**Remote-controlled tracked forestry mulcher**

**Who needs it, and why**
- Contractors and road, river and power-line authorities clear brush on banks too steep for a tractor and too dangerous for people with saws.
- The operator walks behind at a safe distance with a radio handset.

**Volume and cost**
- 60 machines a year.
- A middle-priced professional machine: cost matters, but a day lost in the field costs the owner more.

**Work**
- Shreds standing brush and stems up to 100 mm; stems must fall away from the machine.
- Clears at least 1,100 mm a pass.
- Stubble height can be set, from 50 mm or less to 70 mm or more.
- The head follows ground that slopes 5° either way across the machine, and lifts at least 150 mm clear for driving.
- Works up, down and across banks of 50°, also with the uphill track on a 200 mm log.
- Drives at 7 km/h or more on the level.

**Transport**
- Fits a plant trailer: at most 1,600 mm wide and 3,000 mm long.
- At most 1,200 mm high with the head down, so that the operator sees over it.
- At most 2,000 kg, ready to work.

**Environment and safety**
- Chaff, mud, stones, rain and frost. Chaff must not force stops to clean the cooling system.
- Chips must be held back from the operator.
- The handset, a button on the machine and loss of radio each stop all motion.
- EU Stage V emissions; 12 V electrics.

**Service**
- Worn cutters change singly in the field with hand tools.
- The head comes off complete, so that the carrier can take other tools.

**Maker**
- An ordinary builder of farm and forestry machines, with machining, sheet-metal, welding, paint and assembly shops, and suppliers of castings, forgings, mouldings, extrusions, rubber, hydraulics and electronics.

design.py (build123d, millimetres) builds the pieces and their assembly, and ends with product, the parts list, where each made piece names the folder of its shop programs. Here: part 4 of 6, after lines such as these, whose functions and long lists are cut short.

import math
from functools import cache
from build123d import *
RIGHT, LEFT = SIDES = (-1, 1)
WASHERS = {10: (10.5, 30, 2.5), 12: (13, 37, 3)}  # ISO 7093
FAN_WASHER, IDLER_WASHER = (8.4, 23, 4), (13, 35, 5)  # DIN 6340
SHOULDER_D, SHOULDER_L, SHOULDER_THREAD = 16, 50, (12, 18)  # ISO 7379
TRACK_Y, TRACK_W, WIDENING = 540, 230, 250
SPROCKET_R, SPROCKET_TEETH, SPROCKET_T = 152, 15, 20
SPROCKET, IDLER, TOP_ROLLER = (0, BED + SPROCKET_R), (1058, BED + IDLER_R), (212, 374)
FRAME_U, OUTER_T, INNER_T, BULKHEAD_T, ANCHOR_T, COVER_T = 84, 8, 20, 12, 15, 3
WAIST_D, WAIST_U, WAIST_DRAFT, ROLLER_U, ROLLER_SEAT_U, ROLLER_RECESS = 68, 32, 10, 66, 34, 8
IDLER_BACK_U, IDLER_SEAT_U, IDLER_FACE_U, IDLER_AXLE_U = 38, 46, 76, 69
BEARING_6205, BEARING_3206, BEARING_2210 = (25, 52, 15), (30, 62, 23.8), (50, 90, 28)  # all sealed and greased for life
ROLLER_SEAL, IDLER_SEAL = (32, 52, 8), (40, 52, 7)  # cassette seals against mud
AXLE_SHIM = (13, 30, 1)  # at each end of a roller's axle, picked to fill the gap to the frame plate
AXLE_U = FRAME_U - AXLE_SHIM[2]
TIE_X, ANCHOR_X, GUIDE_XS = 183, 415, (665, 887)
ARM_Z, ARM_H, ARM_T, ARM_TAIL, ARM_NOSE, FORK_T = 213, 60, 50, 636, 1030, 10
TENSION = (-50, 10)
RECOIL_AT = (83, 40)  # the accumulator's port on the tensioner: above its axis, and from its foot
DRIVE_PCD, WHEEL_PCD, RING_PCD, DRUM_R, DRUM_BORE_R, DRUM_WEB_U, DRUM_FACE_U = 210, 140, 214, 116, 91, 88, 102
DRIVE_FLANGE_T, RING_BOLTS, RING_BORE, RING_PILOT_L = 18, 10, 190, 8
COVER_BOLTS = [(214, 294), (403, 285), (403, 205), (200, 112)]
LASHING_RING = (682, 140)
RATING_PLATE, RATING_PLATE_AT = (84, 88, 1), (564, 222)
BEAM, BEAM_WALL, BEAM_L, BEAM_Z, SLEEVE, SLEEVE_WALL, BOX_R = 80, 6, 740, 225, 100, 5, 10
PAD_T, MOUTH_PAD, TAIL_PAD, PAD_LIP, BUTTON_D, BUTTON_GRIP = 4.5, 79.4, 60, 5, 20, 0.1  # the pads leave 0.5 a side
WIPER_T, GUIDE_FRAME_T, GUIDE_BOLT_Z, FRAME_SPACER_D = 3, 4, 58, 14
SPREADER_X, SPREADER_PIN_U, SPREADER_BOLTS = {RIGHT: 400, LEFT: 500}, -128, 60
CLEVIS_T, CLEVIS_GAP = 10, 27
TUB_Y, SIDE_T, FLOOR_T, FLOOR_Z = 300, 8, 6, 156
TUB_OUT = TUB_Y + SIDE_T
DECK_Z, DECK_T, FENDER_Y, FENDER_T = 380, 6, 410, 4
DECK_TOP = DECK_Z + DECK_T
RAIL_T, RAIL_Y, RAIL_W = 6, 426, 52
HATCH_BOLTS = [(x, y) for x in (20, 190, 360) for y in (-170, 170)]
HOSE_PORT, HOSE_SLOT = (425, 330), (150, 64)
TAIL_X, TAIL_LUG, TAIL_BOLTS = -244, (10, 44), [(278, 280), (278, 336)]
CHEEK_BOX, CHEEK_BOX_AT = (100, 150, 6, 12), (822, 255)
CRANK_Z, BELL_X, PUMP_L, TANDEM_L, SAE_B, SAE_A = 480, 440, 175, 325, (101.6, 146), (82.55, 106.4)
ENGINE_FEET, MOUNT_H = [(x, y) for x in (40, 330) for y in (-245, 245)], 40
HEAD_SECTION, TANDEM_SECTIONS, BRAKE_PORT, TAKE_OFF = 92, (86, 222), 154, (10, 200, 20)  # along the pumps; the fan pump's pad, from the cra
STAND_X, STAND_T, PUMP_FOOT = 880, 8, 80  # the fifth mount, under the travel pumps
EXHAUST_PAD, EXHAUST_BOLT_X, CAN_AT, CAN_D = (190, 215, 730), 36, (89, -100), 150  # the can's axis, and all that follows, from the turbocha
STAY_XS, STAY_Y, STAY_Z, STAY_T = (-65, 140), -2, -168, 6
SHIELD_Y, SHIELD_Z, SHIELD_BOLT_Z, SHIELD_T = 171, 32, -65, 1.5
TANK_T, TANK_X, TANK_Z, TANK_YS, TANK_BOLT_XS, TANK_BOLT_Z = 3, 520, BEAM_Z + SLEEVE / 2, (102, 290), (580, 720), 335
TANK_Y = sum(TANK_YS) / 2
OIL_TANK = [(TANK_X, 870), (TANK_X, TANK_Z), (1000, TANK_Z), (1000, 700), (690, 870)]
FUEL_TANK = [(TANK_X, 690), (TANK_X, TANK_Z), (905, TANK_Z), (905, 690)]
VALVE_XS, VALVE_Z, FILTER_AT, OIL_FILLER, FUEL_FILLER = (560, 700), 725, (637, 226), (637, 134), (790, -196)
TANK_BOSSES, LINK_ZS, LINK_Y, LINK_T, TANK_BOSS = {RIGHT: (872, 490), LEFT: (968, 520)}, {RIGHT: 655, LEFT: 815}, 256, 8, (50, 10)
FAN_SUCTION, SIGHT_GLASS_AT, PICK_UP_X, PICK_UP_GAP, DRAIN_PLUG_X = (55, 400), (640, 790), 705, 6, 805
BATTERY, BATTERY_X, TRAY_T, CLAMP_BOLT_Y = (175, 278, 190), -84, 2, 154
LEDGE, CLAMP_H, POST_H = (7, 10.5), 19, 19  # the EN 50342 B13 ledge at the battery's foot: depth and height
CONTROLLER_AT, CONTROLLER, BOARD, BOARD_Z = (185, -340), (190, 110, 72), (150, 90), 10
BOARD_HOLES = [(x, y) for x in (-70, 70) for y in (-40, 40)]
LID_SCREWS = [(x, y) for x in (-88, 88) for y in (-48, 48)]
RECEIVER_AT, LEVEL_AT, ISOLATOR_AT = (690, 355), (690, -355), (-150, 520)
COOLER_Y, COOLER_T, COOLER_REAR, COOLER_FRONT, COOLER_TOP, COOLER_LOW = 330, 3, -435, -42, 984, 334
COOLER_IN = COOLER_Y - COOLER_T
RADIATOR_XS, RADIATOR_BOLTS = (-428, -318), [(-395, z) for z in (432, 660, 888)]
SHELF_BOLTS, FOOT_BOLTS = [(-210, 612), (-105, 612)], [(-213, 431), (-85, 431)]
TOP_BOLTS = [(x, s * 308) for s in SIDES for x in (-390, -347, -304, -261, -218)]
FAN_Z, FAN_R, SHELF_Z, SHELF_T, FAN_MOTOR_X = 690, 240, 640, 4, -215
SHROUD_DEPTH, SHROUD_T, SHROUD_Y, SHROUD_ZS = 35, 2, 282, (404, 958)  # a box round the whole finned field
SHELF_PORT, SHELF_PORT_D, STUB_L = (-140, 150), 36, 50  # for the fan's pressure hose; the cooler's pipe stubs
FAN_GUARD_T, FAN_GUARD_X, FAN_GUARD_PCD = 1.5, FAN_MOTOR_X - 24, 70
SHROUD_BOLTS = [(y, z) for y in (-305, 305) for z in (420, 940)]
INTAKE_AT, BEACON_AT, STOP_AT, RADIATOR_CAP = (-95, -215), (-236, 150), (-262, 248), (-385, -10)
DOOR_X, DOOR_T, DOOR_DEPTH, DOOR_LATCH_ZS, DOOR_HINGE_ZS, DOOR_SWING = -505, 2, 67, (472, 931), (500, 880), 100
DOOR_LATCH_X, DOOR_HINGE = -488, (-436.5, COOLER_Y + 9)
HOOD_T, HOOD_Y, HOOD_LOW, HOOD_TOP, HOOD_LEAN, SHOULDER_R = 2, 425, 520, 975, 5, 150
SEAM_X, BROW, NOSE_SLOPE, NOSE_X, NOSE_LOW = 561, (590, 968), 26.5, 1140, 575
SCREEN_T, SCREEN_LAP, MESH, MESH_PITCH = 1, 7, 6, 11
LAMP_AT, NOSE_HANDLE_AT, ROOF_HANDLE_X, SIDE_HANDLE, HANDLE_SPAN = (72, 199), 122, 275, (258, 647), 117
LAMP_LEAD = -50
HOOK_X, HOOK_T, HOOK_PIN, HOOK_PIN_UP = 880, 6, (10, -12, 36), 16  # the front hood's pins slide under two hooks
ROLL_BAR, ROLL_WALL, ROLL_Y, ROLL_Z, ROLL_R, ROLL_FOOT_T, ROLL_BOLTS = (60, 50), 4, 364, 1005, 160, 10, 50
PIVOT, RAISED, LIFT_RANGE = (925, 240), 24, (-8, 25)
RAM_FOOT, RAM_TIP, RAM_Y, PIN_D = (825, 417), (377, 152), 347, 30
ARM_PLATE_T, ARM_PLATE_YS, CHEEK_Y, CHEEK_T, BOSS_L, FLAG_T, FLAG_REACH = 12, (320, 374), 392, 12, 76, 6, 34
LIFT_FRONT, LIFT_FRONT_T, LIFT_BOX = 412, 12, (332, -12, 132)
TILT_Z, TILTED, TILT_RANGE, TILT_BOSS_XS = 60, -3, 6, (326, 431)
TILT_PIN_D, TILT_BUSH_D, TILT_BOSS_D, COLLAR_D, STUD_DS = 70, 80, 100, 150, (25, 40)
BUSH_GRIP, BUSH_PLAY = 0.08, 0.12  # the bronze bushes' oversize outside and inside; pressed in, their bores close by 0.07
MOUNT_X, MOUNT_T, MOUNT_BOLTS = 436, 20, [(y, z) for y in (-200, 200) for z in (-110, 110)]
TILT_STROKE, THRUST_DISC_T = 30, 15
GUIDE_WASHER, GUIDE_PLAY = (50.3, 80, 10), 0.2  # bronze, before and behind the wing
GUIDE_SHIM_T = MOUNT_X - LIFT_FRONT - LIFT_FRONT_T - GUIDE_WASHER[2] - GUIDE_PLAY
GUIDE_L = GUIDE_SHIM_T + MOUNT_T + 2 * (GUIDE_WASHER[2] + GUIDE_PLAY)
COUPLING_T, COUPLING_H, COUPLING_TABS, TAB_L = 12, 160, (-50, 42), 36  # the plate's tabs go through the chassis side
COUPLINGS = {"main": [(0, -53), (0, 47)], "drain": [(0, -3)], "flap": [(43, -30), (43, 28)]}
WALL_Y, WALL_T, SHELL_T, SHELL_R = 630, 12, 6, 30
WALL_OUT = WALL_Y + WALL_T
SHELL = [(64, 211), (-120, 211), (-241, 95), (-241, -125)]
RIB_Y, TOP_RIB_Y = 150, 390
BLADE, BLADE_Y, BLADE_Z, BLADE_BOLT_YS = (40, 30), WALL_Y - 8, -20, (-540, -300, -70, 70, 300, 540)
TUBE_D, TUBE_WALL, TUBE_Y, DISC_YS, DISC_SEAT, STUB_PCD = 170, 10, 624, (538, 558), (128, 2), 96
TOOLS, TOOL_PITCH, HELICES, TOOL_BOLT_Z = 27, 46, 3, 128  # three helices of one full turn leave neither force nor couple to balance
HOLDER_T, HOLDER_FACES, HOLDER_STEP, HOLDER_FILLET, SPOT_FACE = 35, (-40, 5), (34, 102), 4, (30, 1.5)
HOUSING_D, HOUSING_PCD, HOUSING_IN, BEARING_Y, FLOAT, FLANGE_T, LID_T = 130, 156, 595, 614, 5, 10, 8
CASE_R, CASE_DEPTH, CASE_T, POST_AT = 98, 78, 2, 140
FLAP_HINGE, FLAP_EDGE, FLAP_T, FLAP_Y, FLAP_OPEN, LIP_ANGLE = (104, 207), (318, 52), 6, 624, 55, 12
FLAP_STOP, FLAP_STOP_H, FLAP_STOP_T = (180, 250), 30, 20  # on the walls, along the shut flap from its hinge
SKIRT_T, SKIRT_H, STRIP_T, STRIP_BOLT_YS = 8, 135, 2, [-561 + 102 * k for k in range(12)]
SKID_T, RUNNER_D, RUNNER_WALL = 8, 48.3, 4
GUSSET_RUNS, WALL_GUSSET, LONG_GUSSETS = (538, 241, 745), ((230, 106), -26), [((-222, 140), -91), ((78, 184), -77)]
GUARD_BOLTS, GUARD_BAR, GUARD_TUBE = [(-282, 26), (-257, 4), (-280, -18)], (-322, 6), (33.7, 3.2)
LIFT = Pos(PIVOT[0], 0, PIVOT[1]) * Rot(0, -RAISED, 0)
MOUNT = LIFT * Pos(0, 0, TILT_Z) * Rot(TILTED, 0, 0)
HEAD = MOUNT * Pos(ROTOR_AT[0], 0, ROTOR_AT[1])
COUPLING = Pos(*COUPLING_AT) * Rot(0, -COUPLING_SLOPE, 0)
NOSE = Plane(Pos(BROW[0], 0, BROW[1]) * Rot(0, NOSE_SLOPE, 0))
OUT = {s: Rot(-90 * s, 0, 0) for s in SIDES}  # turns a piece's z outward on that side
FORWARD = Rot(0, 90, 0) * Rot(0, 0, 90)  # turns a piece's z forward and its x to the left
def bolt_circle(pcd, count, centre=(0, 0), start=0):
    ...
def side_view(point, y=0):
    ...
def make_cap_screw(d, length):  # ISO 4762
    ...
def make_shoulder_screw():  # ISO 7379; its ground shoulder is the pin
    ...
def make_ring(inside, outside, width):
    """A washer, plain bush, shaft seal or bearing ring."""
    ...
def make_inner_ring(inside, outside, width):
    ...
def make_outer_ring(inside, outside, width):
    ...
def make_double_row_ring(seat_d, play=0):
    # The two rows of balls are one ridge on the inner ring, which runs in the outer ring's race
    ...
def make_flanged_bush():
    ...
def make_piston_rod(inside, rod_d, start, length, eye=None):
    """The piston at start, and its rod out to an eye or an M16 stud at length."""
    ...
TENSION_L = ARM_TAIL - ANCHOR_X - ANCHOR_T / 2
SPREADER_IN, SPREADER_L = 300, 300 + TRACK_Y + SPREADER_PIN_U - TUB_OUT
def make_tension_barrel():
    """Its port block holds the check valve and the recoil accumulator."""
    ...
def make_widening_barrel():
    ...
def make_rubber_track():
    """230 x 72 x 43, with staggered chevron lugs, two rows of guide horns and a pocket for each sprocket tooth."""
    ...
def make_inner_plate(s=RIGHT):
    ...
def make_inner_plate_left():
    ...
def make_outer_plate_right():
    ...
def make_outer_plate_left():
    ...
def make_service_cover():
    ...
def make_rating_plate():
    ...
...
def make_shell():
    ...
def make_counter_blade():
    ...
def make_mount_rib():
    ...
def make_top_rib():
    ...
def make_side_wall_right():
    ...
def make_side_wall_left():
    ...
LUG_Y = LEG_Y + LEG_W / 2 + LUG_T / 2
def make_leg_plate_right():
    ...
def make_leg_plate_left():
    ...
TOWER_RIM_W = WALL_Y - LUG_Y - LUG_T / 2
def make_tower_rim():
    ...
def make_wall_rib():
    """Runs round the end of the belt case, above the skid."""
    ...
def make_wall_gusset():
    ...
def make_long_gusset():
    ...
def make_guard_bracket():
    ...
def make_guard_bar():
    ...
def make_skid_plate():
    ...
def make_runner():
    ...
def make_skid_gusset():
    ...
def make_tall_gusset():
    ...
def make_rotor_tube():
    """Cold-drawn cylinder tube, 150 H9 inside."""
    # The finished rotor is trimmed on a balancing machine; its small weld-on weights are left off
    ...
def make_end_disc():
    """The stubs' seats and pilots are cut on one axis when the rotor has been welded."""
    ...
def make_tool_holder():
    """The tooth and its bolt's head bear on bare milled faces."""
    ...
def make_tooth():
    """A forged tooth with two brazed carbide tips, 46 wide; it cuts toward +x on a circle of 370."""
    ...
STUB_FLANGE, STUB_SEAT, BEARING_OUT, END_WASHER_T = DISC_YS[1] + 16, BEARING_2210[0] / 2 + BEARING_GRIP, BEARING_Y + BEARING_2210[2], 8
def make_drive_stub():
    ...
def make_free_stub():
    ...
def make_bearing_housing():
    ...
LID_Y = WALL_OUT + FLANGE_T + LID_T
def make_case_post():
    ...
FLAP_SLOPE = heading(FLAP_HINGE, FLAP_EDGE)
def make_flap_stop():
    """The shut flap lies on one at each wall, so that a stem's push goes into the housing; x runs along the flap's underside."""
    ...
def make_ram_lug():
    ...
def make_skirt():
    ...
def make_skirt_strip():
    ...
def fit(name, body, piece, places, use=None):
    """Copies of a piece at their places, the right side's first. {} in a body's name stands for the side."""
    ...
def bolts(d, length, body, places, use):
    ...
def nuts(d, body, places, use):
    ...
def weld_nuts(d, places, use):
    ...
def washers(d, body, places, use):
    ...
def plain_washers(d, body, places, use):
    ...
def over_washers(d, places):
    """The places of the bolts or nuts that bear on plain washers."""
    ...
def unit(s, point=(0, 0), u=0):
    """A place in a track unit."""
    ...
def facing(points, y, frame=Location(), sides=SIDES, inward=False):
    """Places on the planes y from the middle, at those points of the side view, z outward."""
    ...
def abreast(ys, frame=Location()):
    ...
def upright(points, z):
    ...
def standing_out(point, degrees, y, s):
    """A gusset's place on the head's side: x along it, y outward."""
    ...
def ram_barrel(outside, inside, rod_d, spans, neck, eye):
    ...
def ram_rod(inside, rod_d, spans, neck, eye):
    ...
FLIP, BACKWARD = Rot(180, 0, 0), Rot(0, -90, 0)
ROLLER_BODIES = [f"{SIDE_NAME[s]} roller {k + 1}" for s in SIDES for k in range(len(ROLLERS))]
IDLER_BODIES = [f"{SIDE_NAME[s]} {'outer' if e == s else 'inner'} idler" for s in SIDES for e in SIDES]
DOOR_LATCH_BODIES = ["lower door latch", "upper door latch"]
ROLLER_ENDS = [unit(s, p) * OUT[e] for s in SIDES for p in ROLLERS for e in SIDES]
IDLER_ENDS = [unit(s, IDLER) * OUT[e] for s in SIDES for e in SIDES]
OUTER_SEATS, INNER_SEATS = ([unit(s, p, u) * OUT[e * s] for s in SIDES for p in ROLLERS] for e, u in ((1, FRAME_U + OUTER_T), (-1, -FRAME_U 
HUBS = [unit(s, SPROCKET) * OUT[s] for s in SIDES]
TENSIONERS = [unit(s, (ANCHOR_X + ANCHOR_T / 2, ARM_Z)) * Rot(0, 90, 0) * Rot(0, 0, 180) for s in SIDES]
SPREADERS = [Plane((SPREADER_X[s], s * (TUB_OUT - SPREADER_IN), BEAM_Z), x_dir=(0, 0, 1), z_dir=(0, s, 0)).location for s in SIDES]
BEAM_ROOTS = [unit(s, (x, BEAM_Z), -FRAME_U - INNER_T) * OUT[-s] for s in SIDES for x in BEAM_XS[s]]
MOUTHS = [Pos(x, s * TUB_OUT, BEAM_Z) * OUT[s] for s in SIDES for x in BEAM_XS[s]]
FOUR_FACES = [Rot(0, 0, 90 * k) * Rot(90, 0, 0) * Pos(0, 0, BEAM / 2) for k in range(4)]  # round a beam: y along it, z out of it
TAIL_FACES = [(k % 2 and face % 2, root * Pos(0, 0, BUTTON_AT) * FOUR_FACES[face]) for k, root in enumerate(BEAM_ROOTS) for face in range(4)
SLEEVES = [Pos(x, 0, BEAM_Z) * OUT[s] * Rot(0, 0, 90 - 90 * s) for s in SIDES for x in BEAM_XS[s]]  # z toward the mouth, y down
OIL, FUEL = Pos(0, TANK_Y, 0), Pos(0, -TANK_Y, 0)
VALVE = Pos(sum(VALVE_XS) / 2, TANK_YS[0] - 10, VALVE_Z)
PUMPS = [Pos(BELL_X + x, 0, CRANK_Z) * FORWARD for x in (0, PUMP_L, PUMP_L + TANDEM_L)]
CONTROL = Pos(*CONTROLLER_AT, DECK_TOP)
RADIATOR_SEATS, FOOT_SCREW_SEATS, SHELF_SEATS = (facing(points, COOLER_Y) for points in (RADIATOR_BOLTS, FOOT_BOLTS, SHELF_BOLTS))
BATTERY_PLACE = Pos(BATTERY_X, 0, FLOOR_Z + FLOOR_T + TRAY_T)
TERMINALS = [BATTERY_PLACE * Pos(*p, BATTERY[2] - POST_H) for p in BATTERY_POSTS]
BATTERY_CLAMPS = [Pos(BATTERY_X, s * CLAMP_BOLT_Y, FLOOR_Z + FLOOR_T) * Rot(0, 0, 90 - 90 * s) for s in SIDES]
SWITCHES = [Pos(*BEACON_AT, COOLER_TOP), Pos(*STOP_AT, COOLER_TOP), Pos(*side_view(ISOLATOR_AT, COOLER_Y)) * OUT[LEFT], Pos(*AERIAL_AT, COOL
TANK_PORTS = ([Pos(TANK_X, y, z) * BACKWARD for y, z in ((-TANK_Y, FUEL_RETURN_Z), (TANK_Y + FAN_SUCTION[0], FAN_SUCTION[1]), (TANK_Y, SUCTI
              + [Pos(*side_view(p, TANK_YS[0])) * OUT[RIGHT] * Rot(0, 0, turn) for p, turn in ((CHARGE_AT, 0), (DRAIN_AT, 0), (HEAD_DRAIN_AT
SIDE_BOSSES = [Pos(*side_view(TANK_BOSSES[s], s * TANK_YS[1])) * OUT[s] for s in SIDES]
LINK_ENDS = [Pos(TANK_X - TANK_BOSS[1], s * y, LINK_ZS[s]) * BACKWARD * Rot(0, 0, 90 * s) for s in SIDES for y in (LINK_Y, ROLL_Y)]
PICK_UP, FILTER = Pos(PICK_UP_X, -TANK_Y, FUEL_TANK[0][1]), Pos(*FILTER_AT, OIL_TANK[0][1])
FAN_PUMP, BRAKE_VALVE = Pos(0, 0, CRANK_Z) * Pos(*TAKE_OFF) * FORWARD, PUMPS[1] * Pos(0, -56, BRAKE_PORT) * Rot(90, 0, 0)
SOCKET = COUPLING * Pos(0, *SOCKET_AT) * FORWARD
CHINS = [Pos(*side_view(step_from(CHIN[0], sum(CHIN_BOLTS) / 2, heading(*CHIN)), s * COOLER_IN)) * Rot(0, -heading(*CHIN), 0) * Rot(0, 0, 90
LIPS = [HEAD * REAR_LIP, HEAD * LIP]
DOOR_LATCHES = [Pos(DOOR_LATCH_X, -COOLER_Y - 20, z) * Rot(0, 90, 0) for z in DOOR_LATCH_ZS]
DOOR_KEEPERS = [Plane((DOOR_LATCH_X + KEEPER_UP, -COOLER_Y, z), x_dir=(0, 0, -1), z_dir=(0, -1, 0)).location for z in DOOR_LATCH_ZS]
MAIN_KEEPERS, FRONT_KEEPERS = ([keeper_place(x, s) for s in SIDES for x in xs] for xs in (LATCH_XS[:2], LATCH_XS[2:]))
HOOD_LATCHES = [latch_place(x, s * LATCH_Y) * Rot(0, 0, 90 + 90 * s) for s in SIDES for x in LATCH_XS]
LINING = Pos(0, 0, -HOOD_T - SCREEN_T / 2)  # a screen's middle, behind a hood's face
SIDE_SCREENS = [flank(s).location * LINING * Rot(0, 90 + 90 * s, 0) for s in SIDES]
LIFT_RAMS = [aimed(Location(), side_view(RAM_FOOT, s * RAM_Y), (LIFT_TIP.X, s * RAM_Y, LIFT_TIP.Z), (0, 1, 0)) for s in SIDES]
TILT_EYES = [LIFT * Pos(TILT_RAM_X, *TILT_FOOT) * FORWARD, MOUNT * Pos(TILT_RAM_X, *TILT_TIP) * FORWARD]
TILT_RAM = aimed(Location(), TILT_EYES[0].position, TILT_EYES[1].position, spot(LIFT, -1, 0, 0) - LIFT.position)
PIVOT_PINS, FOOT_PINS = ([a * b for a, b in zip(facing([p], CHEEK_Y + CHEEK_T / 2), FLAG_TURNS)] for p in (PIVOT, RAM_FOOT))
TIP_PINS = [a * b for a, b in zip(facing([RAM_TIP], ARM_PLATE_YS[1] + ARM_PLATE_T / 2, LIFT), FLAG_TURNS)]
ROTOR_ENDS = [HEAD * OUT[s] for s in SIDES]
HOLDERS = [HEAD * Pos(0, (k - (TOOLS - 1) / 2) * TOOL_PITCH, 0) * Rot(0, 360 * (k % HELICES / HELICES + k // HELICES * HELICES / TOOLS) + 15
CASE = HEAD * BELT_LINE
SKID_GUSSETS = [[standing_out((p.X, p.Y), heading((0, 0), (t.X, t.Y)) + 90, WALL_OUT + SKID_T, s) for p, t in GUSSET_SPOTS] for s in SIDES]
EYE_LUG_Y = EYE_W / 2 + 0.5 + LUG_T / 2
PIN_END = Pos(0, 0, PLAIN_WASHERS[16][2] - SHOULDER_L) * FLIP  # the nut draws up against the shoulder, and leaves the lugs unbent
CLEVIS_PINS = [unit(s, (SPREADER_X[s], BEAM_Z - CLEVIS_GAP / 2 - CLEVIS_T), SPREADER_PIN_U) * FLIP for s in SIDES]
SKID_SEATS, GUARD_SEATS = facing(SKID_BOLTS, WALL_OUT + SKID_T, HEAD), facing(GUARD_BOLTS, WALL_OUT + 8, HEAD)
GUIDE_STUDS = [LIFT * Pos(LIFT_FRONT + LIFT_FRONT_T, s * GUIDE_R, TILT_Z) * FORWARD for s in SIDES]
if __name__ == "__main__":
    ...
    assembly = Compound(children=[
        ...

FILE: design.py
        *fit("Sleeve", "chassis", make_sleeve(), SLEEVES),  # Sleeve
        *fit("Sleeve cap", "chassis", make_sleeve_cap(), [p * Pos(0, 0, -TUB_OUT) * FLIP for p in SLEEVES]),  # Sleeve cap
        *fit("Deck", "chassis", make_deck(), Pos(0, 0, DECK_Z)),  # Deck
        *fit("Fender", "chassis", make_fender(), abreast([FENDER_Y - FENDER_T / 2])),  # Fender
        *fit("Hood rail right", "chassis", make_hood_rail_right(), Pos(0, -RAIL_Y, 0), "rails"),  # Hood rail right
        *fit("Hood rail left", "chassis", make_hood_rail_left(), Pos(0, RAIL_Y, 0), "rails"),  # Hood rail left
        *fit("Hood hook", "chassis", make_hood_hook(), [latch_place(HOOK_X, s * (RAIL_Y - RAIL_W / 2)) * Rot(0, 0, 90 - 90 * s) for s in SIDES]),  # Hood hook
        *fit("Cheek box", "chassis", make_cheek_box(), facing([CHEEK_BOX_AT], TUB_OUT)),  # Cheek box
        *fit("Cheek", "chassis", make_cheek(), abreast([CHEEK_Y])),  # Cheek
        *fit("Pin doubler", "chassis", make_pin_doubler(), facing([PIVOT, RAM_FOOT], TUB_Y, inward=True)),  # Pin doubler
        *fit("Pump stand", "chassis", make_pump_stand(), Pos(STAND_X, 0, 0)),  # Pump stand
        *fit("Cooler lug", "chassis", make_cooler_lug(), abreast([COOLER_IN - 4])),  # Cooler lug
        *fit("Coupling plate", "chassis", make_coupling_plate(), COUPLING),  # Coupling plate
        *fit("Mouth pad", "chassis", make_mouth_pad(), [p * face * Pos(0, 0, (SLEEVE - BEAM) / 2 - SLEEVE_WALL - PAD_T) for p in MOUTHS for face in FOUR_FACES]),  # Mouth pad
        *fit("Wiper", "chassis", make_wiper(), [p * Pos(0, 0, PAD_LIP) for p in MOUTHS]),  # Wiper
        *fit("Guide frame", "chassis", make_guide_frame(), [p * Pos(0, 0, PAD_LIP + WIPER_T) for p in MOUTHS]),  # Guide frame
        *fit("Frame spacer", "chassis", make_ring(8.4, FRAME_SPACER_D, PAD_LIP + WIPER_T), [p * Pos(0, e * GUIDE_BOLT_Z, 0) for p in MOUTHS for e in SIDES]),  # Frame spacer
        *bolts(8, 20, "chassis", [p * Pos(0, e * GUIDE_BOLT_Z, PAD_LIP + WIPER_T + GUIDE_FRAME_T) for p in MOUTHS for e in SIDES], "guide bolts"),  # Bolt M8x20
        *fit("Hose grommet", "chassis", make_hose_grommet(), facing([HOSE_PORT], TUB_OUT)),  # Hose grommet
        *fit("Tail lug", "chassis", make_tail_lug(), abreast([TUB_Y - TAIL_LUG[1] / 2], Pos(TAIL_X + FLOOR_T, 0, 0))),  # Tail lug
        *fit("Tail cover", "chassis", make_tail_cover(), Pos()),  # Tail cover
        *bolts(8, 16, "chassis", [Pos(TAIL_X, s * y, z) * BACKWARD for s in SIDES for y, z in TAIL_BOLTS], "tail bolts"),  # Bolt M8x16
        *weld_nuts(8, upright(HATCH_BOLTS, FLOOR_Z + FLOOR_T), "belly nuts"),  # Weld nut M8
        *fit("Belly guard", "chassis", make_belly_guard(), Pos(0, 0, FLOOR_Z - FLOOR_T)),  # Belly guard
        *bolts(8, 20, "chassis", [p * FLIP for p in upright(HATCH_BOLTS, FLOOR_Z - FLOOR_T)], "belly bolts"),  # Bolt M8x20
        *fit("Widening barrel", "chassis", make_widening_barrel(), SPREADERS),  # Widening barrel
        *bolts(8, 20, "chassis", [p * Pos(a * SPREADER_BOLTS / 2, b * SPREADER_BOLTS / 2, SPREADER_IN + 12) for p in SPREADERS for a in SIDES for b in SIDES], "widening bolts"),  # Bolt M8x20
        *fit("Main coupling", "chassis", make_coupling("main"), [COUPLING * Pos(0, *p) * FORWARD for p in COUPLINGS["main"]], "couplings"),  # Main coupling
        *fit("Drain coupling", "chassis", make_coupling("drain"), [COUPLING * Pos(0, *p) * FORWARD for p in COUPLINGS["drain"]], "couplings"),  # Drain coupling
        *fit("Flap coupling", "chassis", make_coupling("flap"), [COUPLING * Pos(0, *p) * FORWARD for p in COUPLINGS["flap"]], "couplings"),  # Flap coupling
        *fit("Thin nut M30", "chassis", make_bulkhead_nut("main"), [COUPLING * Pos(-COUPLING_T, *p) * BACKWARD for p in COUPLINGS["main"]], "coupling nuts"),  # Thin nut M30
        *fit("Thin nut M22", "chassis", make_bulkhead_nut("drain"), [COUPLING * Pos(-COUPLING_T, *p) * BACKWARD for p in COUPLINGS["drain"]], "coupling nuts"),  # Thin nut M22
        *fit("Thin nut M14", "chassis", make_bulkhead_nut("flap"), [COUPLING * Pos(-COUPLING_T, *p) * BACKWARD for p in COUPLINGS["flap"]], "coupling nuts"),  # Thin nut M14
        *fit("Lamp socket", "chassis", make_lamp_socket(), SOCKET),  # Lamp socket
        *fit("Thin nut M14", "chassis", make_bulkhead_nut("flap"), SOCKET * Pos(0, 0, -COUPLING_T) * FLIP, "coupling nuts"),  # Thin nut M14
        *fit("Lamp plug", "chassis", make_lamp_plug(), SOCKET * Pos(0, 0, 4)),  # Lamp plug
        # Track units
        *fit("Inner plate", "right frame", make_inner_plate(), unit(RIGHT, u=-FRAME_U - INNER_T / 2)),  # Inner plate
        *fit("Inner plate left", "left frame", make_inner_plate_left(), unit(LEFT, u=-FRAME_U - INNER_T / 2), "Inner plate"),  # Inner plate left
        *fit("Outer plate right", "right frame", make_outer_plate_right(), unit(RIGHT, u=FRAME_U), "outer plates"),  # Outer plate right
        *fit("Outer plate left", "left frame", make_outer_plate_left(), unit(LEFT, u=FRAME_U), "outer plates"),  # Outer plate left
        *fit("Anchor bulkhead", "{} frame", make_anchor_bulkhead(), [unit(s, (x, 0)) for s in SIDES for x in (TIE_X, ANCHOR_X)]),  # Anchor bulkhead
        *fit("Guide bulkhead", "{} frame", make_guide_bulkhead(), [unit(s, (x, 0)) for s in SIDES for x in GUIDE_XS]),  # Guide bulkhead
        *fit("Slide beam", "{} frame", make_slide_beam(), BEAM_ROOTS),  # Slide beam
        *fit("Beam plug", "{} frame", make_beam_plug(), BEAM_ROOTS),  # Beam plug
        *fit("Tail pad", "{} frame", make_tail_pad(), [p for floats, p in TAIL_FACES if not floats]),  # Tail pad
        *fit("Float pad", "{} frame", make_float_pad(), [p for floats, p in TAIL_FACES if floats]),  # Float pad
        *fit("Clevis lug", "{} frame", make_clevis_lug(), [unit(s, (SPREADER_X[s], BEAM_Z + e * (CLEVIS_GAP + CLEVIS_T) / 2), -FRAME_U - INNER_T) * Rot(0, 0, 90 + 90 * s) for s in SIDES for e in SIDES]),  # Clevis lug
        *fit("Widening rod", "{} frame", make_piston_rod(40, 22, 12, SPREADER_L, (40, SHOULDER_D, CLEVIS_GAP - 1)), [p * Rot(0, 0, 90) for p in SPREADERS]),  # Widening rod
        *plain_washers(16, "{} frame", CLEVIS_PINS, "clevis head washers"),  # Plain washer M16
        *fit("Shoulder screw", "{} frame", make_shoulder_screw(), over_washers(16, CLEVIS_PINS), "clevis bolts"),  # Shoulder screw
        *plain_washers(12, "{} frame", [p * PIN_END for p in CLEVIS_PINS], "clevis nut washers"),  # Plain washer M12
        *nuts(12, "{} frame", over_washers(12, [p * PIN_END for p in CLEVIS_PINS]), "clevis nuts"),  # Lock nut M12
        *fit("Lashing ring", "{} frame", make_lashing_ring(), [unit(s, LASHING_RING, FRAME_U + OUTER_T) * OUT[s] * Rot(0, 0, -24 * s) for s in SIDES]),  # Lashing ring
        *fit("Service cover", "{} frame", make_service_cover(), [unit(s, u=FRAME_U + OUTER_T + COVER_T / 2) for s in SIDES]),  # Service cover
        *fit("Rating plate", "right frame", make_rating_plate(), unit(RIGHT, RATING_PLATE_AT, FRAME_U + OUTER_T) * OUT[RIGHT]),  # Rating plate
        *bolts(8, 12, "{} frame", facing(COVER_BOLTS, TRACK_Y + FRAME_U + OUTER_T + COVER_T), "cover bolts"),  # Bolt M8x12
        *fit("Track roller", ROLLER_BODIES, make_track_roller(), ROLLER_ENDS[::2]),  # Track roller
        *fit("Roller axle", "{} frame", make_roller_axle(), ROLLER_ENDS[::2]),  # Roller axle
        *fit("Roller bearing outer", ROLLER_BODIES, make_outer_ring(*BEARING_6205), [p * Pos(0, 0, ROLLER_SEAT_U) for p in ROLLER_ENDS]),  # Roller bearing outer
        *fit("Roller bearing inner", "{} frame", make_inner_ring(*BEARING_6205), [p * Pos(0, 0, ROLLER_SEAT_U) for p in ROLLER_ENDS]),  # Roller bearing inner
        *fit("Roller spacer", "{} frame", make_roller_spacer(), [p * Pos(0, 0, ROLLER_SEAT_U + BEARING_6205[2]) for p in ROLLER_ENDS]),  # Roller spacer
        *fit("Roller seal", ROLLER_BODIES, make_ring(ROLLER_SEAL[0], ROLLER_SEAL[1] + 0.1, ROLLER_SEAL[2]), [p * Pos(0, 0, ROLLER_U - ROLLER_RECESS - ROLLER_SEAL[2]) for p in ROLLER_ENDS]),  # Roller seal
        *fit("Axle shim", "{} frame", make_ring(*AXLE_SHIM), [p * Pos(0, 0, AXLE_U) for p in ROLLER_ENDS]),  # Axle shim
        *washers(12, "{} frame", [p for pair in zip(OUTER_SEATS, INNER_SEATS) for p in pair], "roller washers"),  # Washer M12
        *bolts(12, 30, "{} frame", [p * Pos(0, 0, WASHERS[12][2]) for p in OUTER_SEATS], "outer roller bolts"),  # Bolt M12x30
        *bolts(12, 40, "{} frame", [p * Pos(0, 0, WASHERS[12][2]) for p in INNER_SEATS], "inner roller bolts"),  # Bolt M12x40
        *fit("Tension barrel", "{} frame", make_tension_barrel(), TENSIONERS),  # Tension barrel
        *fit("Recoil accumulator", "{} frame", make_accumulator(), [p * Pos(RECOIL_AT[0], 0, RECOIL_AT[1]) for p in TENSIONERS]),  # Recoil accumulator
        *bolts(16, 35, "{} frame", [p * Pos(0, 0, -ANCHOR_T) * FLIP for p in TENSIONERS], "anchor bolts"),  # Bolt M16x35
        *fit("Tension rod", "{} idler arm", make_piston_rod(40, 22, 26 - TENSION[0], TENSION_L), TENSIONERS),  # Tension rod
        *fit("Idler arm", "{} idler arm", make_idler_arm(), [unit(s) for s in SIDES]),  # Idler arm
        *fit("Idler fork", "{} idler arm", make_idler_fork(), [unit(s) * Pos(0, e * (ARM_T + FORK_T) / 2, 0) for s in SIDES for e in SIDES]),  # Idler fork
        *fit("Idler axle", "{} idler arm", make_idler_axle(), IDLER_ENDS[::2]),  # Idler axle
        *fit("Idler wheel", IDLER_BODIES, make_idler_wheel(), IDLER_ENDS),  # Idler wheel
        *fit("Idler seal", IDLER_BODIES, make_ring(*IDLER_SEAL), [p * Pos(0, 0, IDLER_BACK_U) for p in IDLER_ENDS]),  # Idler seal
        *fit("Idler bearing outer", IDLER_BODIES, make_double_row_ring(BEARING_3206[1], 0.1), [p * Pos(0, 0, IDLER_SEAT_U) for p in IDLER_ENDS]),  # Idler bearing outer
        *fit("Idler bearing inner", "{} idler arm", make_double_row_ring(BEARING_3206[0]), [p * Pos(0, 0, IDLER_SEAT_U) for p in IDLER_ENDS]),  # Idler bearing inner
        *fit("Heavy washer", "{} idler arm", make_ring(*IDLER_WASHER), [p * Pos(0, 0, IDLER_SEAT_U + BEARING_3206[2]) for p in IDLER_ENDS]),  # Heavy washer
        *bolts(12, 25, "{} idler arm", [p * Pos(0, 0, IDLER_SEAT_U + BEARING_3206[2] + IDLER_WASHER[2]) for p in IDLER_ENDS], "idler bolts"),  # Bolt M12x25
        *fit("Hub cap", IDLER_BODIES, make_hub_cap(), IDLER_ENDS),  # Hub cap
        *fit("Travel drive case", "{} frame", make_drive_case(), [p * Rot(0, 0, 180) for p in HUBS]),  # Travel drive case
        *bolts(12, 35, "{} frame", [p * Pos(*b, -FRAME_U - INNER_T - DRIVE_FLANGE_T) * FLIP for p in HUBS for b in bolt_circle(DRIVE_PCD, 8, start=22.5)], "drive bolts"),  # Bolt M12x35
        *fit("Travel drive output", "{} sprocket", make_drive_output(), HUBS),  # Travel drive output
        *fit("Sprocket drum", "{} sprocket", make_sprocket_drum(), HUBS),  # Sprocket drum
        *fit("Sprocket ring", "{} sprocket", make_sprocket_ring(), [unit(s, SPROCKET) for s in SIDES]),  # Sprocket ring
        *bolts(10, 35, "{} sprocket", [p * Pos(*b, -SPROCKET_T / 2) * FLIP for p in HUBS for b in bolt_circle(RING_PCD, RING_BOLTS)], "ring bolts"),  # Bolt M10x35
        *bolts(14, 35, "{} sprocket", [p * Pos(*b, DRUM_FACE_U) for p in HUBS for b in bolt_circle(WHEEL_PCD, 5)], "wheel bolts"),  # Bolt M14x35
        *fit("Rubber track", "{} frame", make_rubber_track(), [unit(s) for s in SIDES]),  # Rubber track
        # Tanks and power pack
        *fit("Oil tank port side", "chassis", make_oil_tank_port_side(), Pos(0, TANK_YS[0] + TANK_T / 2, 0), "Oil tank sides"),  # Oil tank port side
        *fit("Oil tank side", "chassis", make_oil_tank_side(), Pos(0, TANK_YS[1] - TANK_T / 2, 0), "Oil tank sides"),  # Oil tank side
        *fit("Filter pad", "chassis", make_filter_pad(), [p * Pos(0, 0, -TANK_T) for p in (PICK_UP, FILTER)]),  # Filter pad
        *fit("Oil tank floor", "chassis", make_oil_tank_floor(), OIL),  # Oil tank floor
        *fit("Oil tank top", "chassis", make_oil_tank_top(), OIL),  # Oil tank top
        *fit("Fuel tank side", "chassis", make_fuel_tank_side(), abreast([(TANK_W + TANK_T) / 2], FUEL), "Fuel tank sides"),  # Fuel tank side

        *fit("Fuel tank floor", "chassis", make_fuel_tank_floor(), FUEL),  # Fuel tank floor
        *fit("Fuel tank top", "chassis", make_fuel_tank_top(), FUEL),  # Fuel tank top
        *fit("Tank pad", "chassis", make_tank_pad(), [Pos(sum(TANK_BOLT_XS) / 2, s * (TUB_Y - 5), TANK_BOLT_Z) for s in SIDES] + [VALVE * Pos(0, 5, 0)]),  # Tank pad
        *fit("Tank boss", "chassis", make_tank_boss(), [p for side, rear in zip(SIDE_BOSSES, LINK_ENDS[::2]) for p in (side, rear * Pos(0, 0, -TANK_BOSS[1]))]),  # Tank boss
        *fit("Filler", "chassis", make_filler(), [Pos(*FUEL_FILLER, FUEL_TANK[0][1]), Pos(*OIL_FILLER, OIL_TANK[0][1])]),  # Filler
        *fit("Fuel elbow", "chassis", make_tank_elbow(14, 6), TANK_PORTS[0], "tank elbows"),  # Fuel elbow
        *fit("Suction boss", "chassis", make_tank_elbow(28, 18, 90), TANK_PORTS[1:4], "tank elbows"),  # Suction boss
        *fit("Leak-oil elbow", "chassis", make_tank_elbow(28, 18), TANK_PORTS[4:6], "tank elbows"),  # Leak-oil elbow
        *fit("Brake elbow", "chassis", make_tank_elbow(14, 6), TANK_PORTS[6], "tank elbows"),  # Brake elbow
        *fit("Drain plug", "chassis", make_tank_plug(14), [Pos(DRAIN_PLUG_X, s * TANK_Y, TANK_Z) * FLIP for s in SIDES]),  # Drain plug
        *fit("Sight glass", "chassis", make_tank_plug(8), Pos(*side_view(SIGHT_GLASS_AT, TANK_YS[1])) * OUT[LEFT]),  # Sight glass
        *fit("Fuel pick-up", "chassis", make_fuel_pick_up(), PICK_UP),  # Fuel pick-up
        *bolts(8, 16, "chassis", facing([(x, TANK_BOLT_Z) for x in TANK_BOLT_XS], TUB_OUT) + [p * Pos(0, 0, TANK_BOSS[1] + SIDE_T) for p in SIDE_BOSSES], "tank bolts"),  # Bolt M8x16
        *fit("Return filter", "chassis", make_return_filter(), FILTER),  # Return filter
        *bolts(6, 20, "chassis", [p * Pos(0, s * FILTER_BOLT_Y, 8) for p in (PICK_UP, FILTER) for s in SIDES], "filter bolts"),  # Bolt M6x20
        *fit("Valve block", "chassis", make_valve_block(), VALVE),  # Valve block
        *bolts(8, 16, "chassis", [VALVE * Pos(70 * s, -8, 0) * OUT[RIGHT] for s in SIDES], "valve bolts"),  # Bolt M8x16
        *fit("Accumulator", "chassis", make_accumulator(), VALVE * Pos(140, -82, 55) * FORWARD),  # Accumulator
        *fit("Flow regulator", "chassis", make_cartridge(), [VALVE * p for p in upright(REGULATORS, 96)], "cartridges"),  # Flow regulator
        *fit("Reducing valve", "chassis", make_cartridge(), VALVE * Pos(*REDUCER, 96), "cartridges"),  # Reducing valve
        *fit("Engine mount", "chassis", make_engine_mount(), upright(ENGINE_FEET, DECK_TOP)),  # Engine mount
        *nuts(10, "chassis", [p * FLIP for p in upright(ENGINE_FEET, DECK_Z)], "mount nuts"),  # Lock nut M10
        *fit("Engine", "chassis", make_engine(), Pos(0, 0, CRANK_Z)),  # Engine
        *fit("Belt guard", "chassis", make_belt_guard(), Pos(0, 0, CRANK_Z)),  # Belt guard
        *bolts(8, 16, "chassis", [Pos(BELT_GUARD_X - BELT_GUARD_T, y, CRANK_Z + z) * BACKWARD for y, z in BELT_GUARD_POSTS], "belt guard bolts"),  # Bolt M8x16
        *bolts(10, 20, "chassis", upright(ENGINE_FEET, DECK_TOP + MOUNT_H + 10), "engine bolts"),  # Bolt M10x20
        *fit("Engine mount", "chassis", make_engine_mount(), Pos(STAND_X, 0, STAND_Z + MOUNT_H) * FLIP, "pump mount"),  # Engine mount
        *bolts(10, 20, "chassis", Pos(STAND_X, 0, STAND_Z - STAND_T) * FLIP, "stand bolt"),  # Bolt M10x20
        *fit("Head pump", "chassis", make_piston_pump(PUMP_L, SAE_B, [HEAD_SECTION]), PUMPS[0]),  # Head pump
        *fit("Travel pumps", "chassis", make_piston_pump(TANDEM_L, SAE_A, TANDEM_SECTIONS), PUMPS[1]),  # Travel pumps
        *fit("Gear pump", "chassis", make_gear_pump(), [PUMPS[2], FAN_PUMP]),  # Gear pump
        *fit("Brake valve", "chassis", make_brake_valve(), BRAKE_VALVE),  # Brake valve
        *bolts(12, 35, "chassis", [p * Pos(s * SAE_B[1] / 2, 0, 16) for p in PUMPS[:2] for s in SIDES], "pump bolts"),  # Bolt M12x35
        *bolts(10, 30, "chassis", [p * Pos(s * SAE_A[1] / 2, 0, 12) for p in (PUMPS[2], FAN_PUMP) for s in SIDES], "gear pump bolts"),  # Bolt M10x30
        *fit("Exhaust", "chassis", make_exhaust(), Pos(*EXHAUST_PAD)),  # Exhaust
        *bolts(10, 25, "chassis", [Pos(*EXHAUST_PAD) * Pos(EXHAUST_BOLT_X * s, 10, 0) * OUT[LEFT] for s in SIDES], "exhaust bolts"),  # Bolt M10x25
        *bolts(8, 20, "chassis", [Pos(x, y, CRANK_Z + z + STAY_T) for x, y, z in STAY_BOLTS], "stay bolts"),  # Bolt M8x20
        *fit("Heat shield", "chassis", make_heat_shield(), Pos(*EXHAUST_PAD)),  # Heat shield
        *bolts(6, 12, "chassis", [Pos(*EXHAUST_PAD) * p * Pos(0, 0, SHIELD_T) for p in SHIELD_POSTS], "shield bolts"),  # Bolt M6x12
        # Electrics
        *fit("Battery tray", "chassis", make_battery_tray(), Pos(BATTERY_X, 0, FLOOR_Z + FLOOR_T)),  # Battery tray
        *fit("Battery", "chassis", make_battery(), BATTERY_PLACE),  # Battery
        *fit("Minus terminal", "chassis", make_terminal(), TERMINALS[0], "terminals"),  # Minus terminal
        *fit("Plus terminal", "chassis", make_terminal(), TERMINALS[1], "terminals"),  # Plus terminal
        *fit("Battery clamp", "chassis", make_battery_clamp(), BATTERY_CLAMPS),  # Battery clamp
        *bolts(8, 25, "chassis", [p * Pos(0, 0, CLAMP_H) for p in BATTERY_CLAMPS], "clamp bolts"),  # Bolt M8x25
        *fit("Controller box", "chassis", make_controller_box(), CONTROL),  # Controller box
        *fit("Controller board", "chassis", make_controller_board(), CONTROL * Pos(0, 0, BOARD_Z)),  # Controller board
        *fit("Gland M12", "chassis", make_gland(12), [CONTROL * gland_place(cable) for cable in GLANDS if GLANDS[cable][3] == 12], "glands"),  # Gland M12
        *fit("Gland M16", "chassis", make_gland(16), [CONTROL * gland_place(cable) for cable in GLANDS if GLANDS[cable][3] == 16], "glands"),  # Gland M16
        *fit("Screw M3x6", "chassis", make_cap_screw(3, 6), [CONTROL * p for p in upright(BOARD_HOLES, BOARD_Z + 1.6)]),  # Screw M3x6
        *fit("Controller lid", "chassis", make_controller_lid(), CONTROL * Pos(0, 0, CONTROLLER[2])),  # Controller lid
        *fit("Screw M4x12", "chassis", make_cap_screw(4, 12), [CONTROL * p for p in upright(LID_SCREWS, CONTROLLER[2] + 4)]),  # Screw M4x12
        *fit("Radio receiver", "chassis", make_sealed_unit(70, 66, 60, 84, aerial=True), Pos(*RECEIVER_AT, DECK_TOP) * Rot(0, 0, 90)),  # Radio receiver
        *fit("Inclinometer", "chassis", make_sealed_unit(50, 46, 28, 64), Pos(*LEVEL_AT, DECK_TOP) * Rot(0, 0, 90)),  # Inclinometer
        *bolts(6, 12, "chassis", upright(CONTROLLER_BOLTS + RECEIVER_BOLTS + LEVEL_BOLTS, DECK_TOP + 4), "unit bolts"),  # Bolt M6x12
        # Cooler pack
        *fit("Radiator", "chassis", make_radiator(), Pos()),  # Radiator
        *fit("Shroud", "chassis", make_shroud(), Pos(RADIATOR_XS[1], 0, 0)),  # Shroud
        *fit("Fan ring", "chassis", make_fan_ring(), Pos(RADIATOR_XS[1] + SHROUD_DEPTH + SHROUD_T, 0, FAN_Z) * FORWARD),  # Fan ring
        *bolts(8, 16, "chassis", [Pos(RADIATOR_XS[1] + SHROUD_T, *p) * FORWARD for p in SHROUD_BOLTS], "shroud bolts"),  # Bolt M8x16
        *fit("Cooler side right", "chassis", make_cooler_side_right(), Pos(0, -COOLER_IN, 0), "cooler sides"),  # Cooler side right
        *fit("Cooler side left", "chassis", make_cooler_side_left(), Pos(0, COOLER_IN, 0), "cooler sides"),  # Cooler side left
        *plain_washers(10, "chassis", RADIATOR_SEATS, "radiator washers"),  # Plain washer M10
        *bolts(10, 20, "chassis", over_washers(10, RADIATOR_SEATS), "radiator bolts"),  # Bolt M10x20
        *plain_washers(8, "chassis", FOOT_SCREW_SEATS, "cooler washers"),  # Plain washer M8
        *bolts(8, 16, "chassis", over_washers(8, FOOT_SCREW_SEATS), "cooler bolts"),  # Bolt M8x16
        *fit("Chin strip", "chassis", make_chin_strip(), CHINS),  # Chin strip
        *bolts(6, 16, "chassis", facing(CHIN_HOLES, COOLER_Y), "chin bolts"),  # Bolt M6x16
        *nuts(6, "chassis", facing(CHIN_HOLES, COOLER_IN - 2, inward=True), "chin nuts"),  # Lock nut M6
        *fit("Fan shelf", "chassis", make_fan_shelf(), Pos()),  # Fan shelf
        *fit("Shelf grommet", "chassis", make_shelf_grommet(), Pos(*SHELF_PORT, SHELF_Z)),  # Shelf grommet
        *weld_nuts(8, [p * FLIP for p in facing(SHELF_BOLTS, COOLER_IN - SHELF_T) + upright(FAN_FOOT_BOLTS + INTAKE_BOLTS, SHELF_Z - SHELF_T)], "shelf nuts"),  # Weld nut M8
        *plain_washers(8, "chassis", SHELF_SEATS, "shelf washers"),  # Plain washer M8
        *bolts(8, 16, "chassis", over_washers(8, SHELF_SEATS), "shelf bolts"),  # Bolt M8x16
        *fit("Fan motor", "chassis", make_fan_motor(), Pos(FAN_MOTOR_X, 0, FAN_Z)),  # Fan motor
        *bolts(8, 20, "chassis", upright(FAN_FOOT_BOLTS, SHELF_Z + 8), "fan motor bolts"),  # Bolt M8x20
        *fit("Fan guard", "chassis", make_fan_guard(), Pos(FAN_GUARD_X, 0, FAN_Z) * FORWARD),  # Fan guard
        *bolts(6, 12, "chassis", [Pos(FAN_GUARD_X - FAN_GUARD_T, *p) * BACKWARD for p in bolt_circle(FAN_GUARD_PCD, 4, (0, FAN_Z), 45)], "fan guard bolts"),  # Bolt M6x12
        *fit("Fan shaft", "fan", make_fan_shaft(), Pos(FAN_MOTOR_X, 0, FAN_Z)),  # Fan shaft
        *fit("Fan", "fan", make_fan(), Pos(FAN_MOTOR_X - 89, 0, FAN_Z) * FORWARD),  # Fan
        *fit("Fan washer", "fan", make_ring(*FAN_WASHER), Pos(FAN_MOTOR_X - 89, 0, FAN_Z) * BACKWARD),  # Fan washer
        *bolts(8, 16, "fan", Pos(FAN_MOTOR_X - 89 - FAN_WASHER[2], 0, FAN_Z) * BACKWARD, "fan bolt"),  # Bolt M8x16
        *fit("Air cleaner", "chassis", make_air_cleaner(), Pos(*INTAKE_AT, SHELF_Z)),  # Air cleaner
        *bolts(8, 16, "chassis", upright(INTAKE_BOLTS, SHELF_Z + 5), "intake bolts"),  # Bolt M8x16
        *fit("Pre-cleaner", "chassis", make_pre_cleaner(), Pos(*INTAKE_AT, SHELF_Z + 230)),  # Pre-cleaner
        *fit("Cooler top", "chassis", make_cooler_top(), Pos(0, 0, COOLER_TOP)),  # Cooler top
        *weld_nuts(6, [p * FLIP for p in upright(TOP_BOLTS, COOLER_TOP - 4 - COOLER_T)], "top nuts"),  # Weld nut M6
        *bolts(6, 12, "chassis", upright(TOP_BOLTS, COOLER_TOP), "top bolts"),  # Bolt M6x12
        *fit("Beacon", "chassis", make_beacon(), SWITCHES[0]),  # Beacon
        *fit("Beacon lens", "chassis", make_ring(60, 104, 26), SWITCHES[0] * Pos(0, 0, 38)),  # Beacon lens
        *fit("Stop button", "chassis", make_panel_switch(40, 32), SWITCHES[1]),  # Stop button
        *fit("Battery switch", "chassis", make_panel_switch(46, 36), SWITCHES[2]),  # Battery switch
        *fit("Aerial", "chassis", make_aerial(), SWITCHES[3]),  # Aerial
        *fit("Thin nut M22", "chassis", make_bulkhead_nut("drain"), [p * Pos(0, 0, -t) * FLIP for p, t in zip(SWITCHES, (4, 4, COOLER_T, 4))], "switch nuts"),  # Thin nut M22
        *fit("Door", "door", make_door(), Pos()),  # Door
        *fit("Door screen", "door", make_door_screen(), Pos(DOOR_X + DOOR_T + SCREEN_T / 2, 0, 0) * FORWARD),  # Door screen
        *fit("Slit screen", "door", make_slit_screen(), [p * OUT[RIGHT] for p in abreast([COOLER_Y - DOOR_T - SCREEN_T / 2])]),  # Slit screen
        *fit("Hinge pin half", "chassis", make_hinge_half(True), [Pos(*DOOR_HINGE, z) for z in DOOR_HINGE_ZS]),  # Hinge pin half
        *fit("Hinge socket half", "door", make_hinge_half(False), [Pos(*DOOR_HINGE, z) for z in DOOR_HINGE_ZS]),  # Hinge socket half
        *fit("Latch anchor", "door", make_latch_anchor(), DOOR_LATCHES),  # Latch anchor
        *bolts(6, 10, "door", [p * Pos(0, 20 + DOOR_T, 0) * OUT[LEFT] for p in DOOR_LATCHES], "anchor screws"),  # Bolt M6x10
        *fit("Door latch", DOOR_LATCH_BODIES, make_door_latch(), DOOR_LATCHES),  # Door latch
        *fit("Keeper", "chassis", make_keeper(), DOOR_KEEPERS, "door keepers"),  # Keeper
        *bolts(5, 8, "chassis", [p * Pos(0, -12, -COOLER_T) * FLIP for p in DOOR_KEEPERS], "door keeper screws"),  # Bolt M5x8
        # Roll bar and hoods
        *fit("Roll bar", "chassis", make_roll_bar(), Pos(SEAM_X, 0, 0)),  # Roll bar
        *fit("Roll bar foot", "chassis", make_roll_bar_foot(), abreast([ROLL_Y], Pos(SEAM_X, 0, DECK_TOP))),  # Roll bar foot
        *bolts(12, 35, "chassis", upright(ROLL_FOOT_BOLTS, DECK_TOP + ROLL_FOOT_T), "roll bar bolts"),  # Bolt M12x35
        *nuts(12, "chassis", [p * FLIP for p in upright(ROLL_FOOT_BOLTS, DECK_Z)], "roll bar nuts"),  # Lock nut M12
        *fit("Link post", "chassis", make_link_post(), LINK_ENDS[1::2]),  # Link post
        *fit("Tank link", "chassis", make_tank_link(), LINK_ENDS[::2]),  # Tank link
        *bolts(8, 16, "chassis", [p * Pos(0, 0, LINK_T) for p in LINK_ENDS], "link bolts"),  # Bolt M8x16
        *fit("Main hood", "chassis", make_main_hood(), Pos()),  # Main hood
        *fit("Front hood", "chassis", make_front_hood(), Pos()),  # Front hood
        *fit("Nose plate", "chassis", make_nose_plate(), Pos()),  # Nose plate
        *fit("Hook pin", "chassis", make_hook_pin(), [hook_pin_place(s) for s in SIDES]),  # Hook pin
        *fit("Rear screen", "chassis", make_rear_screen(), SIDE_SCREENS, "main side screens"),  # Rear screen
        *fit("Middle screen", "chassis", make_middle_screen(), SIDE_SCREENS, "main side screens"),  # Middle screen
        *fit("Front screen", "chassis", make_front_screen(), SIDE_SCREENS),  # Front screen
        *fit("Roof screen", "chassis", make_roof_screen(), [Pos(0, 0, HOOD_TOP) * LINING * turn for turn in (FLIP, Rot())]),  # Roof screen
        *fit("Upper screen", "chassis", make_upper_screen(), [NOSE.location * LINING * turn for turn in (FLIP, Rot())], "nose screens"),  # Upper screen
        *fit("Lower screen", "chassis", make_lower_screen(), [NOSE.location * LINING * turn for turn in (FLIP, Rot())], "nose screens"),  # Lower screen
        *fit("Wide screen", "chassis", make_wide_screen(), NOSE.location * LINING, "nose screens"),  # Wide screen
        *fit("Handle", "chassis", make_handle(), HANDLE_PLACES),  # Handle
        *bolts(6, 12, "chassis", [p * Pos(s * HANDLE_SPAN / 2, 0, -HOOD_T) * FLIP for p in HANDLE_PLACES for s in SIDES], "handle screws"),  # Bolt M6x12
        *fit("Work lamp", "chassis", make_work_lamp(), LAMP_PLACES),  # Work lamp
        *fit("Lamp lens", "chassis", make_lamp_lens(), [p * LAMP_HEAD for p in LAMP_PLACES]),  # Lamp lens
        *bolts(8, 16, "chassis", [p * Pos(0, 0, -HOOD_T) * FLIP for p in LAMP_PLACES], "lamp bolts"),  # Bolt M8x16
        *fit("Grommet", "chassis", make_grommet(), [p * Pos(LAMP_LEAD, 0, 0) for p in LAMP_PLACES]),  # Grommet
        *fit("Keeper", "chassis", make_keeper(), MAIN_KEEPERS + FRONT_KEEPERS, "hood keepers"),  # Keeper
        *bolts(5, 8, "chassis", [p * Pos(0, -12, -HOOD_T) * FLIP for p in MAIN_KEEPERS + FRONT_KEEPERS], "hood keeper screws"),  # Bolt M5x8
        *fit("Hood latch", "chassis", make_hood_latch(), HOOD_LATCHES),  # Hood latch
        *bolts(6, 16, "chassis", [p * Pos(0, 0, -RAIL_T) * FLIP for p in HOOD_LATCHES], "latch screws"),  # Bolt M6x16
        # Lift
        *fit("Lift arm", "lift", make_lift_arm(), abreast(ARM_PLATE_YS, LIFT)),  # Lift arm
        *fit("Lift boss", "lift", make_lift_boss(), facing([(0, 0)], RAM_Y, LIFT)),  # Lift boss
        *fit("Lift bush", "lift", make_ring(PIN_D + BUSH_PLAY, 36 + BUSH_GRIP, 30), [p * OUT[e] * Pos(0, 0, BOSS_L / 2 - 30) for p in abreast([RAM_Y], LIFT) for e in SIDES]),  # Lift bush
        *fit("Lift front", "lift", make_lift_front(), LIFT * Pos(LIFT_FRONT, 0, 0)),  # Lift front
        *fit("Lift box", "lift", make_lift_box(), LIFT),  # Lift box
        *fit("Tilt boss", "lift", make_tilt_boss(), LIFT * Pos(TILT_BOSS_XS[0], 0, TILT_Z) * FORWARD),  # Tilt boss
        *fit("Tilt bush", "lift", make_flanged_bush(), [LIFT * Pos(x, 0, TILT_Z) * turn for x, turn in zip(TILT_BOSS_XS, (BACKWARD, FORWARD))]),  # Tilt bush
        *fit("Short stud", "lift", make_short_stud(), TILT_EYES[0]),  # Short stud
        *fit("Guide stud", "lift", make_guide_stud(), GUIDE_STUDS),  # Guide stud
        *fit("Guide shim", "lift", make_ring(*GUIDE_WASHER[:2], GUIDE_SHIM_T), GUIDE_STUDS),  # Guide shim
        *fit("Thrust washer", "lift", make_ring(*GUIDE_WASHER), [p * Pos(0, 0, z) for z in (GUIDE_SHIM_T, GUIDE_L - GUIDE_WASHER[2]) for p in GUIDE_STUDS]),  # Thrust washer
        *fit("Guide cap", "lift", make_guide_cap(), [p * Pos(0, 0, GUIDE_L) for p in GUIDE_STUDS]),  # Guide cap
        *bolts(16, 40, "lift", [p * Pos(0, 0, GUIDE_L + THRUST_DISC_T) for p in GUIDE_STUDS], "cap bolts"),  # Bolt M16x40
        *fit("Long pin", "chassis", make_long_pin(), PIVOT_PINS + FOOT_PINS, "pins"),  # Long pin
        *fit("Short pin", "lift", make_short_pin(), TIP_PINS, "pins"),  # Short pin
        *fit("Pin flag", ["chassis", "chassis", "lift"], make_pin_flag(), PIVOT_PINS + FOOT_PINS + TIP_PINS),  # Pin flag
        *bolts(8, 16, ["chassis", "chassis", "lift"], [p * Pos(FLAG_REACH, 0, FLAG_T) for p in PIVOT_PINS + FOOT_PINS + TIP_PINS], "flag bolts"),  # Bolt M8x16
        *fit("Grease nipple", ["chassis", "chassis", "lift"], make_grease_nipple(), [p * Pos(0, 0, PIN_TOP) for p in PIVOT_PINS + FOOT_PINS + TIP_PINS]),  # Grease nipple
        *fit("Lift barrel", "{} lift barrel", ram_barrel(60, 50, 25, LIFT_SPANS, 66, (54, PIN_D, BOSS_L)), LIFT_RAMS),  # Lift barrel
        *fit("Lift rod", "{} lift rod", ram_rod(50, 25, LIFT_SPANS, 66, (50, PIN_D, 40)), LIFT_RAMS),  # Lift rod
        *fit("Tilt barrel", "tilt barrel", ram_barrel(50, 40, 22, TILT_RAM_SPANS, 44, (45, STUD_DS[0], 24)), TILT_RAM),  # Tilt barrel
        *fit("Tilt rod", "tilt rod", ram_rod(40, 22, TILT_RAM_SPANS, 44, (45, STUD_DS[0], 24)), TILT_RAM),  # Tilt rod
        *washers(10, ["lift", "head"], [p * Pos(0, 0, -12.4) * FLIP for p in TILT_EYES], "stud washers"),  # Washer M10
        *bolts(10, 20, ["lift", "head"], [p * Pos(0, 0, -12.4 - WASHERS[10][2]) * FLIP for p in TILT_EYES], "stud bolts"),  # Bolt M10x20
        *fit("Mount plate", "head", make_mount_plate(), MOUNT * Pos(MOUNT_X, 0, 0)),  # Mount plate
        *fit("Tilt pin", "head", make_tilt_pin(), MOUNT * Pos(MOUNT_X, 0, 0) * FORWARD),  # Tilt pin
        *fit("Tilt collar", "head", make_tilt_collar(), MOUNT * Pos(MOUNT_X + MOUNT_T, 0, 0) * FORWARD),  # Tilt collar
        *fit("Long stud", "head", make_long_stud(), TILT_EYES[1]),  # Long stud
        *fit("Thrust disc", "head", make_thrust_disc(), MOUNT * Pos(MOUNT_X - TILT_PIN_L, 0, 0) * BACKWARD),  # Thrust disc
        *bolts(16, 40, "head", MOUNT * Pos(MOUNT_X - TILT_PIN_L - THRUST_DISC_T, 0, 0) * BACKWARD, "thrust bolt"),  # Bolt M16x40
        *bolts(16, 40, "head", [MOUNT * Pos(MOUNT_X, *p) * BACKWARD for p in MOUNT_BOLTS], "mount bolts"),  # Bolt M16x40
        # Head housing
        *fit("Shell", "head", make_shell(), HEAD),  # Shell
        *fit("Side wall right", "head", make_side_wall_right(), HEAD * Pos(0, -WALL_Y - WALL_T / 2, 0), "walls"),  # Side wall right
        *fit("Side wall left", "head", make_side_wall_left(), HEAD * Pos(0, WALL_Y + WALL_T / 2, 0), "walls"),  # Side wall left
        *fit("Mount rib", "head", make_mount_rib(), abreast([RIB_Y], HEAD)),  # Mount rib

        *fit("Back plate", "head", make_back_plate(), MOUNT * Pos(MOUNT_X + MOUNT_T, 0, 0)),  # Back plate
        *fit("Top rib", "head", make_top_rib(), abreast([TOP_RIB_Y], HEAD)),  # Top rib
        *fit("Ram lug", "head", make_ram_lug(), abreast([EYE_LUG_Y], HEAD)),  # Ram lug
        *fit("Leg plate right", "head", make_leg_plate_right(), HEAD * Pos(0, -LUG_Y, 0), "leg plates"),  # Leg plate right
        *fit("Leg plate left", "head", make_leg_plate_left(), HEAD * Pos(0, LUG_Y, 0), "leg plates"),  # Leg plate left
        *fit("Tower rim", "head", make_tower_rim(), HEAD * Pos(0, TOWER_RIM_W / 2 - WALL_Y, 0)),  # Tower rim
        *fit("Wall rib", "head", make_wall_rib(), abreast([WALL_OUT + 10], HEAD)),  # Wall rib
        *fit("Wall gusset", "head", make_wall_gusset(), [standing_out(*WALL_GUSSET, WALL_OUT, s) for s in SIDES]),  # Wall gusset
        *fit("Long gusset", "head", make_long_gusset(), [standing_out(p, a, WALL_OUT, s) for s in SIDES for p, a in LONG_GUSSETS]),  # Long gusset
        *fit("Case post", "head", make_case_post(), CASE * Pos(POST_AT, -WALL_OUT, 0) * OUT[RIGHT]),  # Case post
        *fit("Flap stop", "head", make_flap_stop(), abreast([WALL_Y - FLAP_STOP_T / 2], HEAD * Pos(*side_view(FLAP_HINGE)) * Rot(0, -FLAP_SLOPE, 0) * Pos(0, 0, -FLAP_T))),  # Flap stop
        *fit("Counter blade", "head", make_counter_blade(), HEAD * Pos(SHELL[2][0] + SHELL_T, 0, BLADE_Z)),  # Counter blade
        *bolts(12, 25, "head", [HEAD * Pos(SHELL[2][0], y, BLADE_Z) * BACKWARD for y in BLADE_BOLT_YS], "blade bolts"),  # Bolt M12x25
        *fit("Skirt", "head", make_skirt(), LIPS[0], "rear skirt"),  # Skirt
        *fit("Skirt strip", "head", make_skirt_strip(), LIPS[0] * Pos(0, 0, SKIRT_T), "rear strip"),  # Skirt strip
        *bolts(6, 25, "head", [LIPS[0] * Pos(0, y, SKIRT_T + STRIP_T) for y in STRIP_BOLT_YS], "rear strip bolts"),  # Bolt M6x25
        *nuts(6, "head", [LIPS[0] * Pos(0, y, -SHELL_T) * FLIP for y in STRIP_BOLT_YS], "rear strip nuts"),  # Lock nut M6
        *fit("Guard bar", "head", make_guard_bar(), HEAD * Pos(*side_view(GUARD_BAR)) * OUT[RIGHT]),  # Guard bar
        *fit("Guard bracket", "head", make_guard_bracket(), abreast([WALL_OUT + 4], HEAD)),  # Guard bracket
        *plain_washers(10, "head", GUARD_SEATS, "guard washers"),  # Plain washer M10
        *bolts(10, 20, "head", over_washers(10, GUARD_SEATS), "guard bolts"),  # Bolt M10x20
        *fit("Skid plate", "head", make_skid_plate(), abreast([WALL_OUT + SKID_T / 2], HEAD)),  # Skid plate
        *fit("Runner", "head", make_runner(), abreast([WALL_OUT + SKID_T + RUNNER_D / 2], HEAD)),  # Runner
        *fit("Skid gusset", "head", make_skid_gusset(), [places[0] for places in SKID_GUSSETS]),  # Skid gusset
        *fit("Tall gusset", "head", make_tall_gusset(), [p for places in SKID_GUSSETS for p in places[1:]]),  # Tall gusset
        *plain_washers(12, "head", SKID_SEATS, "skid washers"),  # Plain washer M12
        *bolts(12, 25, "head", over_washers(12, SKID_SEATS), "skid bolts"),  # Bolt M12x25
        # Rotor and belt drive
        *fit("Rotor tube", "rotor", make_rotor_tube(), ROTOR_ENDS[0]),  # Rotor tube
        *fit("End disc", "rotor", make_end_disc(), ROTOR_ENDS),  # End disc
        *fit("Tool holder", "rotor", make_tool_holder(), HOLDERS),  # Tool holder
        *fit("Tooth", "rotor", make_tooth(), HOLDERS),  # Tooth
        *bolts(16, 65, "rotor", [p * Pos(HOLDER_FACES[0] + SPOT_FACE[1], TOOL_BOLT_Z, 0) * BACKWARD for p in HOLDERS], "tooth bolts"),  # Bolt M16x65
        *fit("Drive stub", "rotor", make_drive_stub(), ROTOR_ENDS[0], "stubs"),  # Drive stub
        *fit("Free stub", "rotor", make_free_stub(), ROTOR_ENDS[1], "stubs"),  # Free stub
        *fit("Screw M12x35", "rotor", make_cap_screw(12, 35), [p * Pos(*b, STUB_FLANGE) for p in ROTOR_ENDS for b in bolt_circle(STUB_PCD, 6)]),  # Screw M12x35
        *fit("Bearing housing", "head", make_bearing_housing(), ROTOR_ENDS),  # Bearing housing
        *fit("Shaft seal", "head", make_ring(60, 80, 8), [p * Pos(0, 0, HOUSING_IN + 4) for p in ROTOR_ENDS] + [ROTOR_ENDS[0] * Pos(0, 0, LID_Y - 12)]),  # Shaft seal
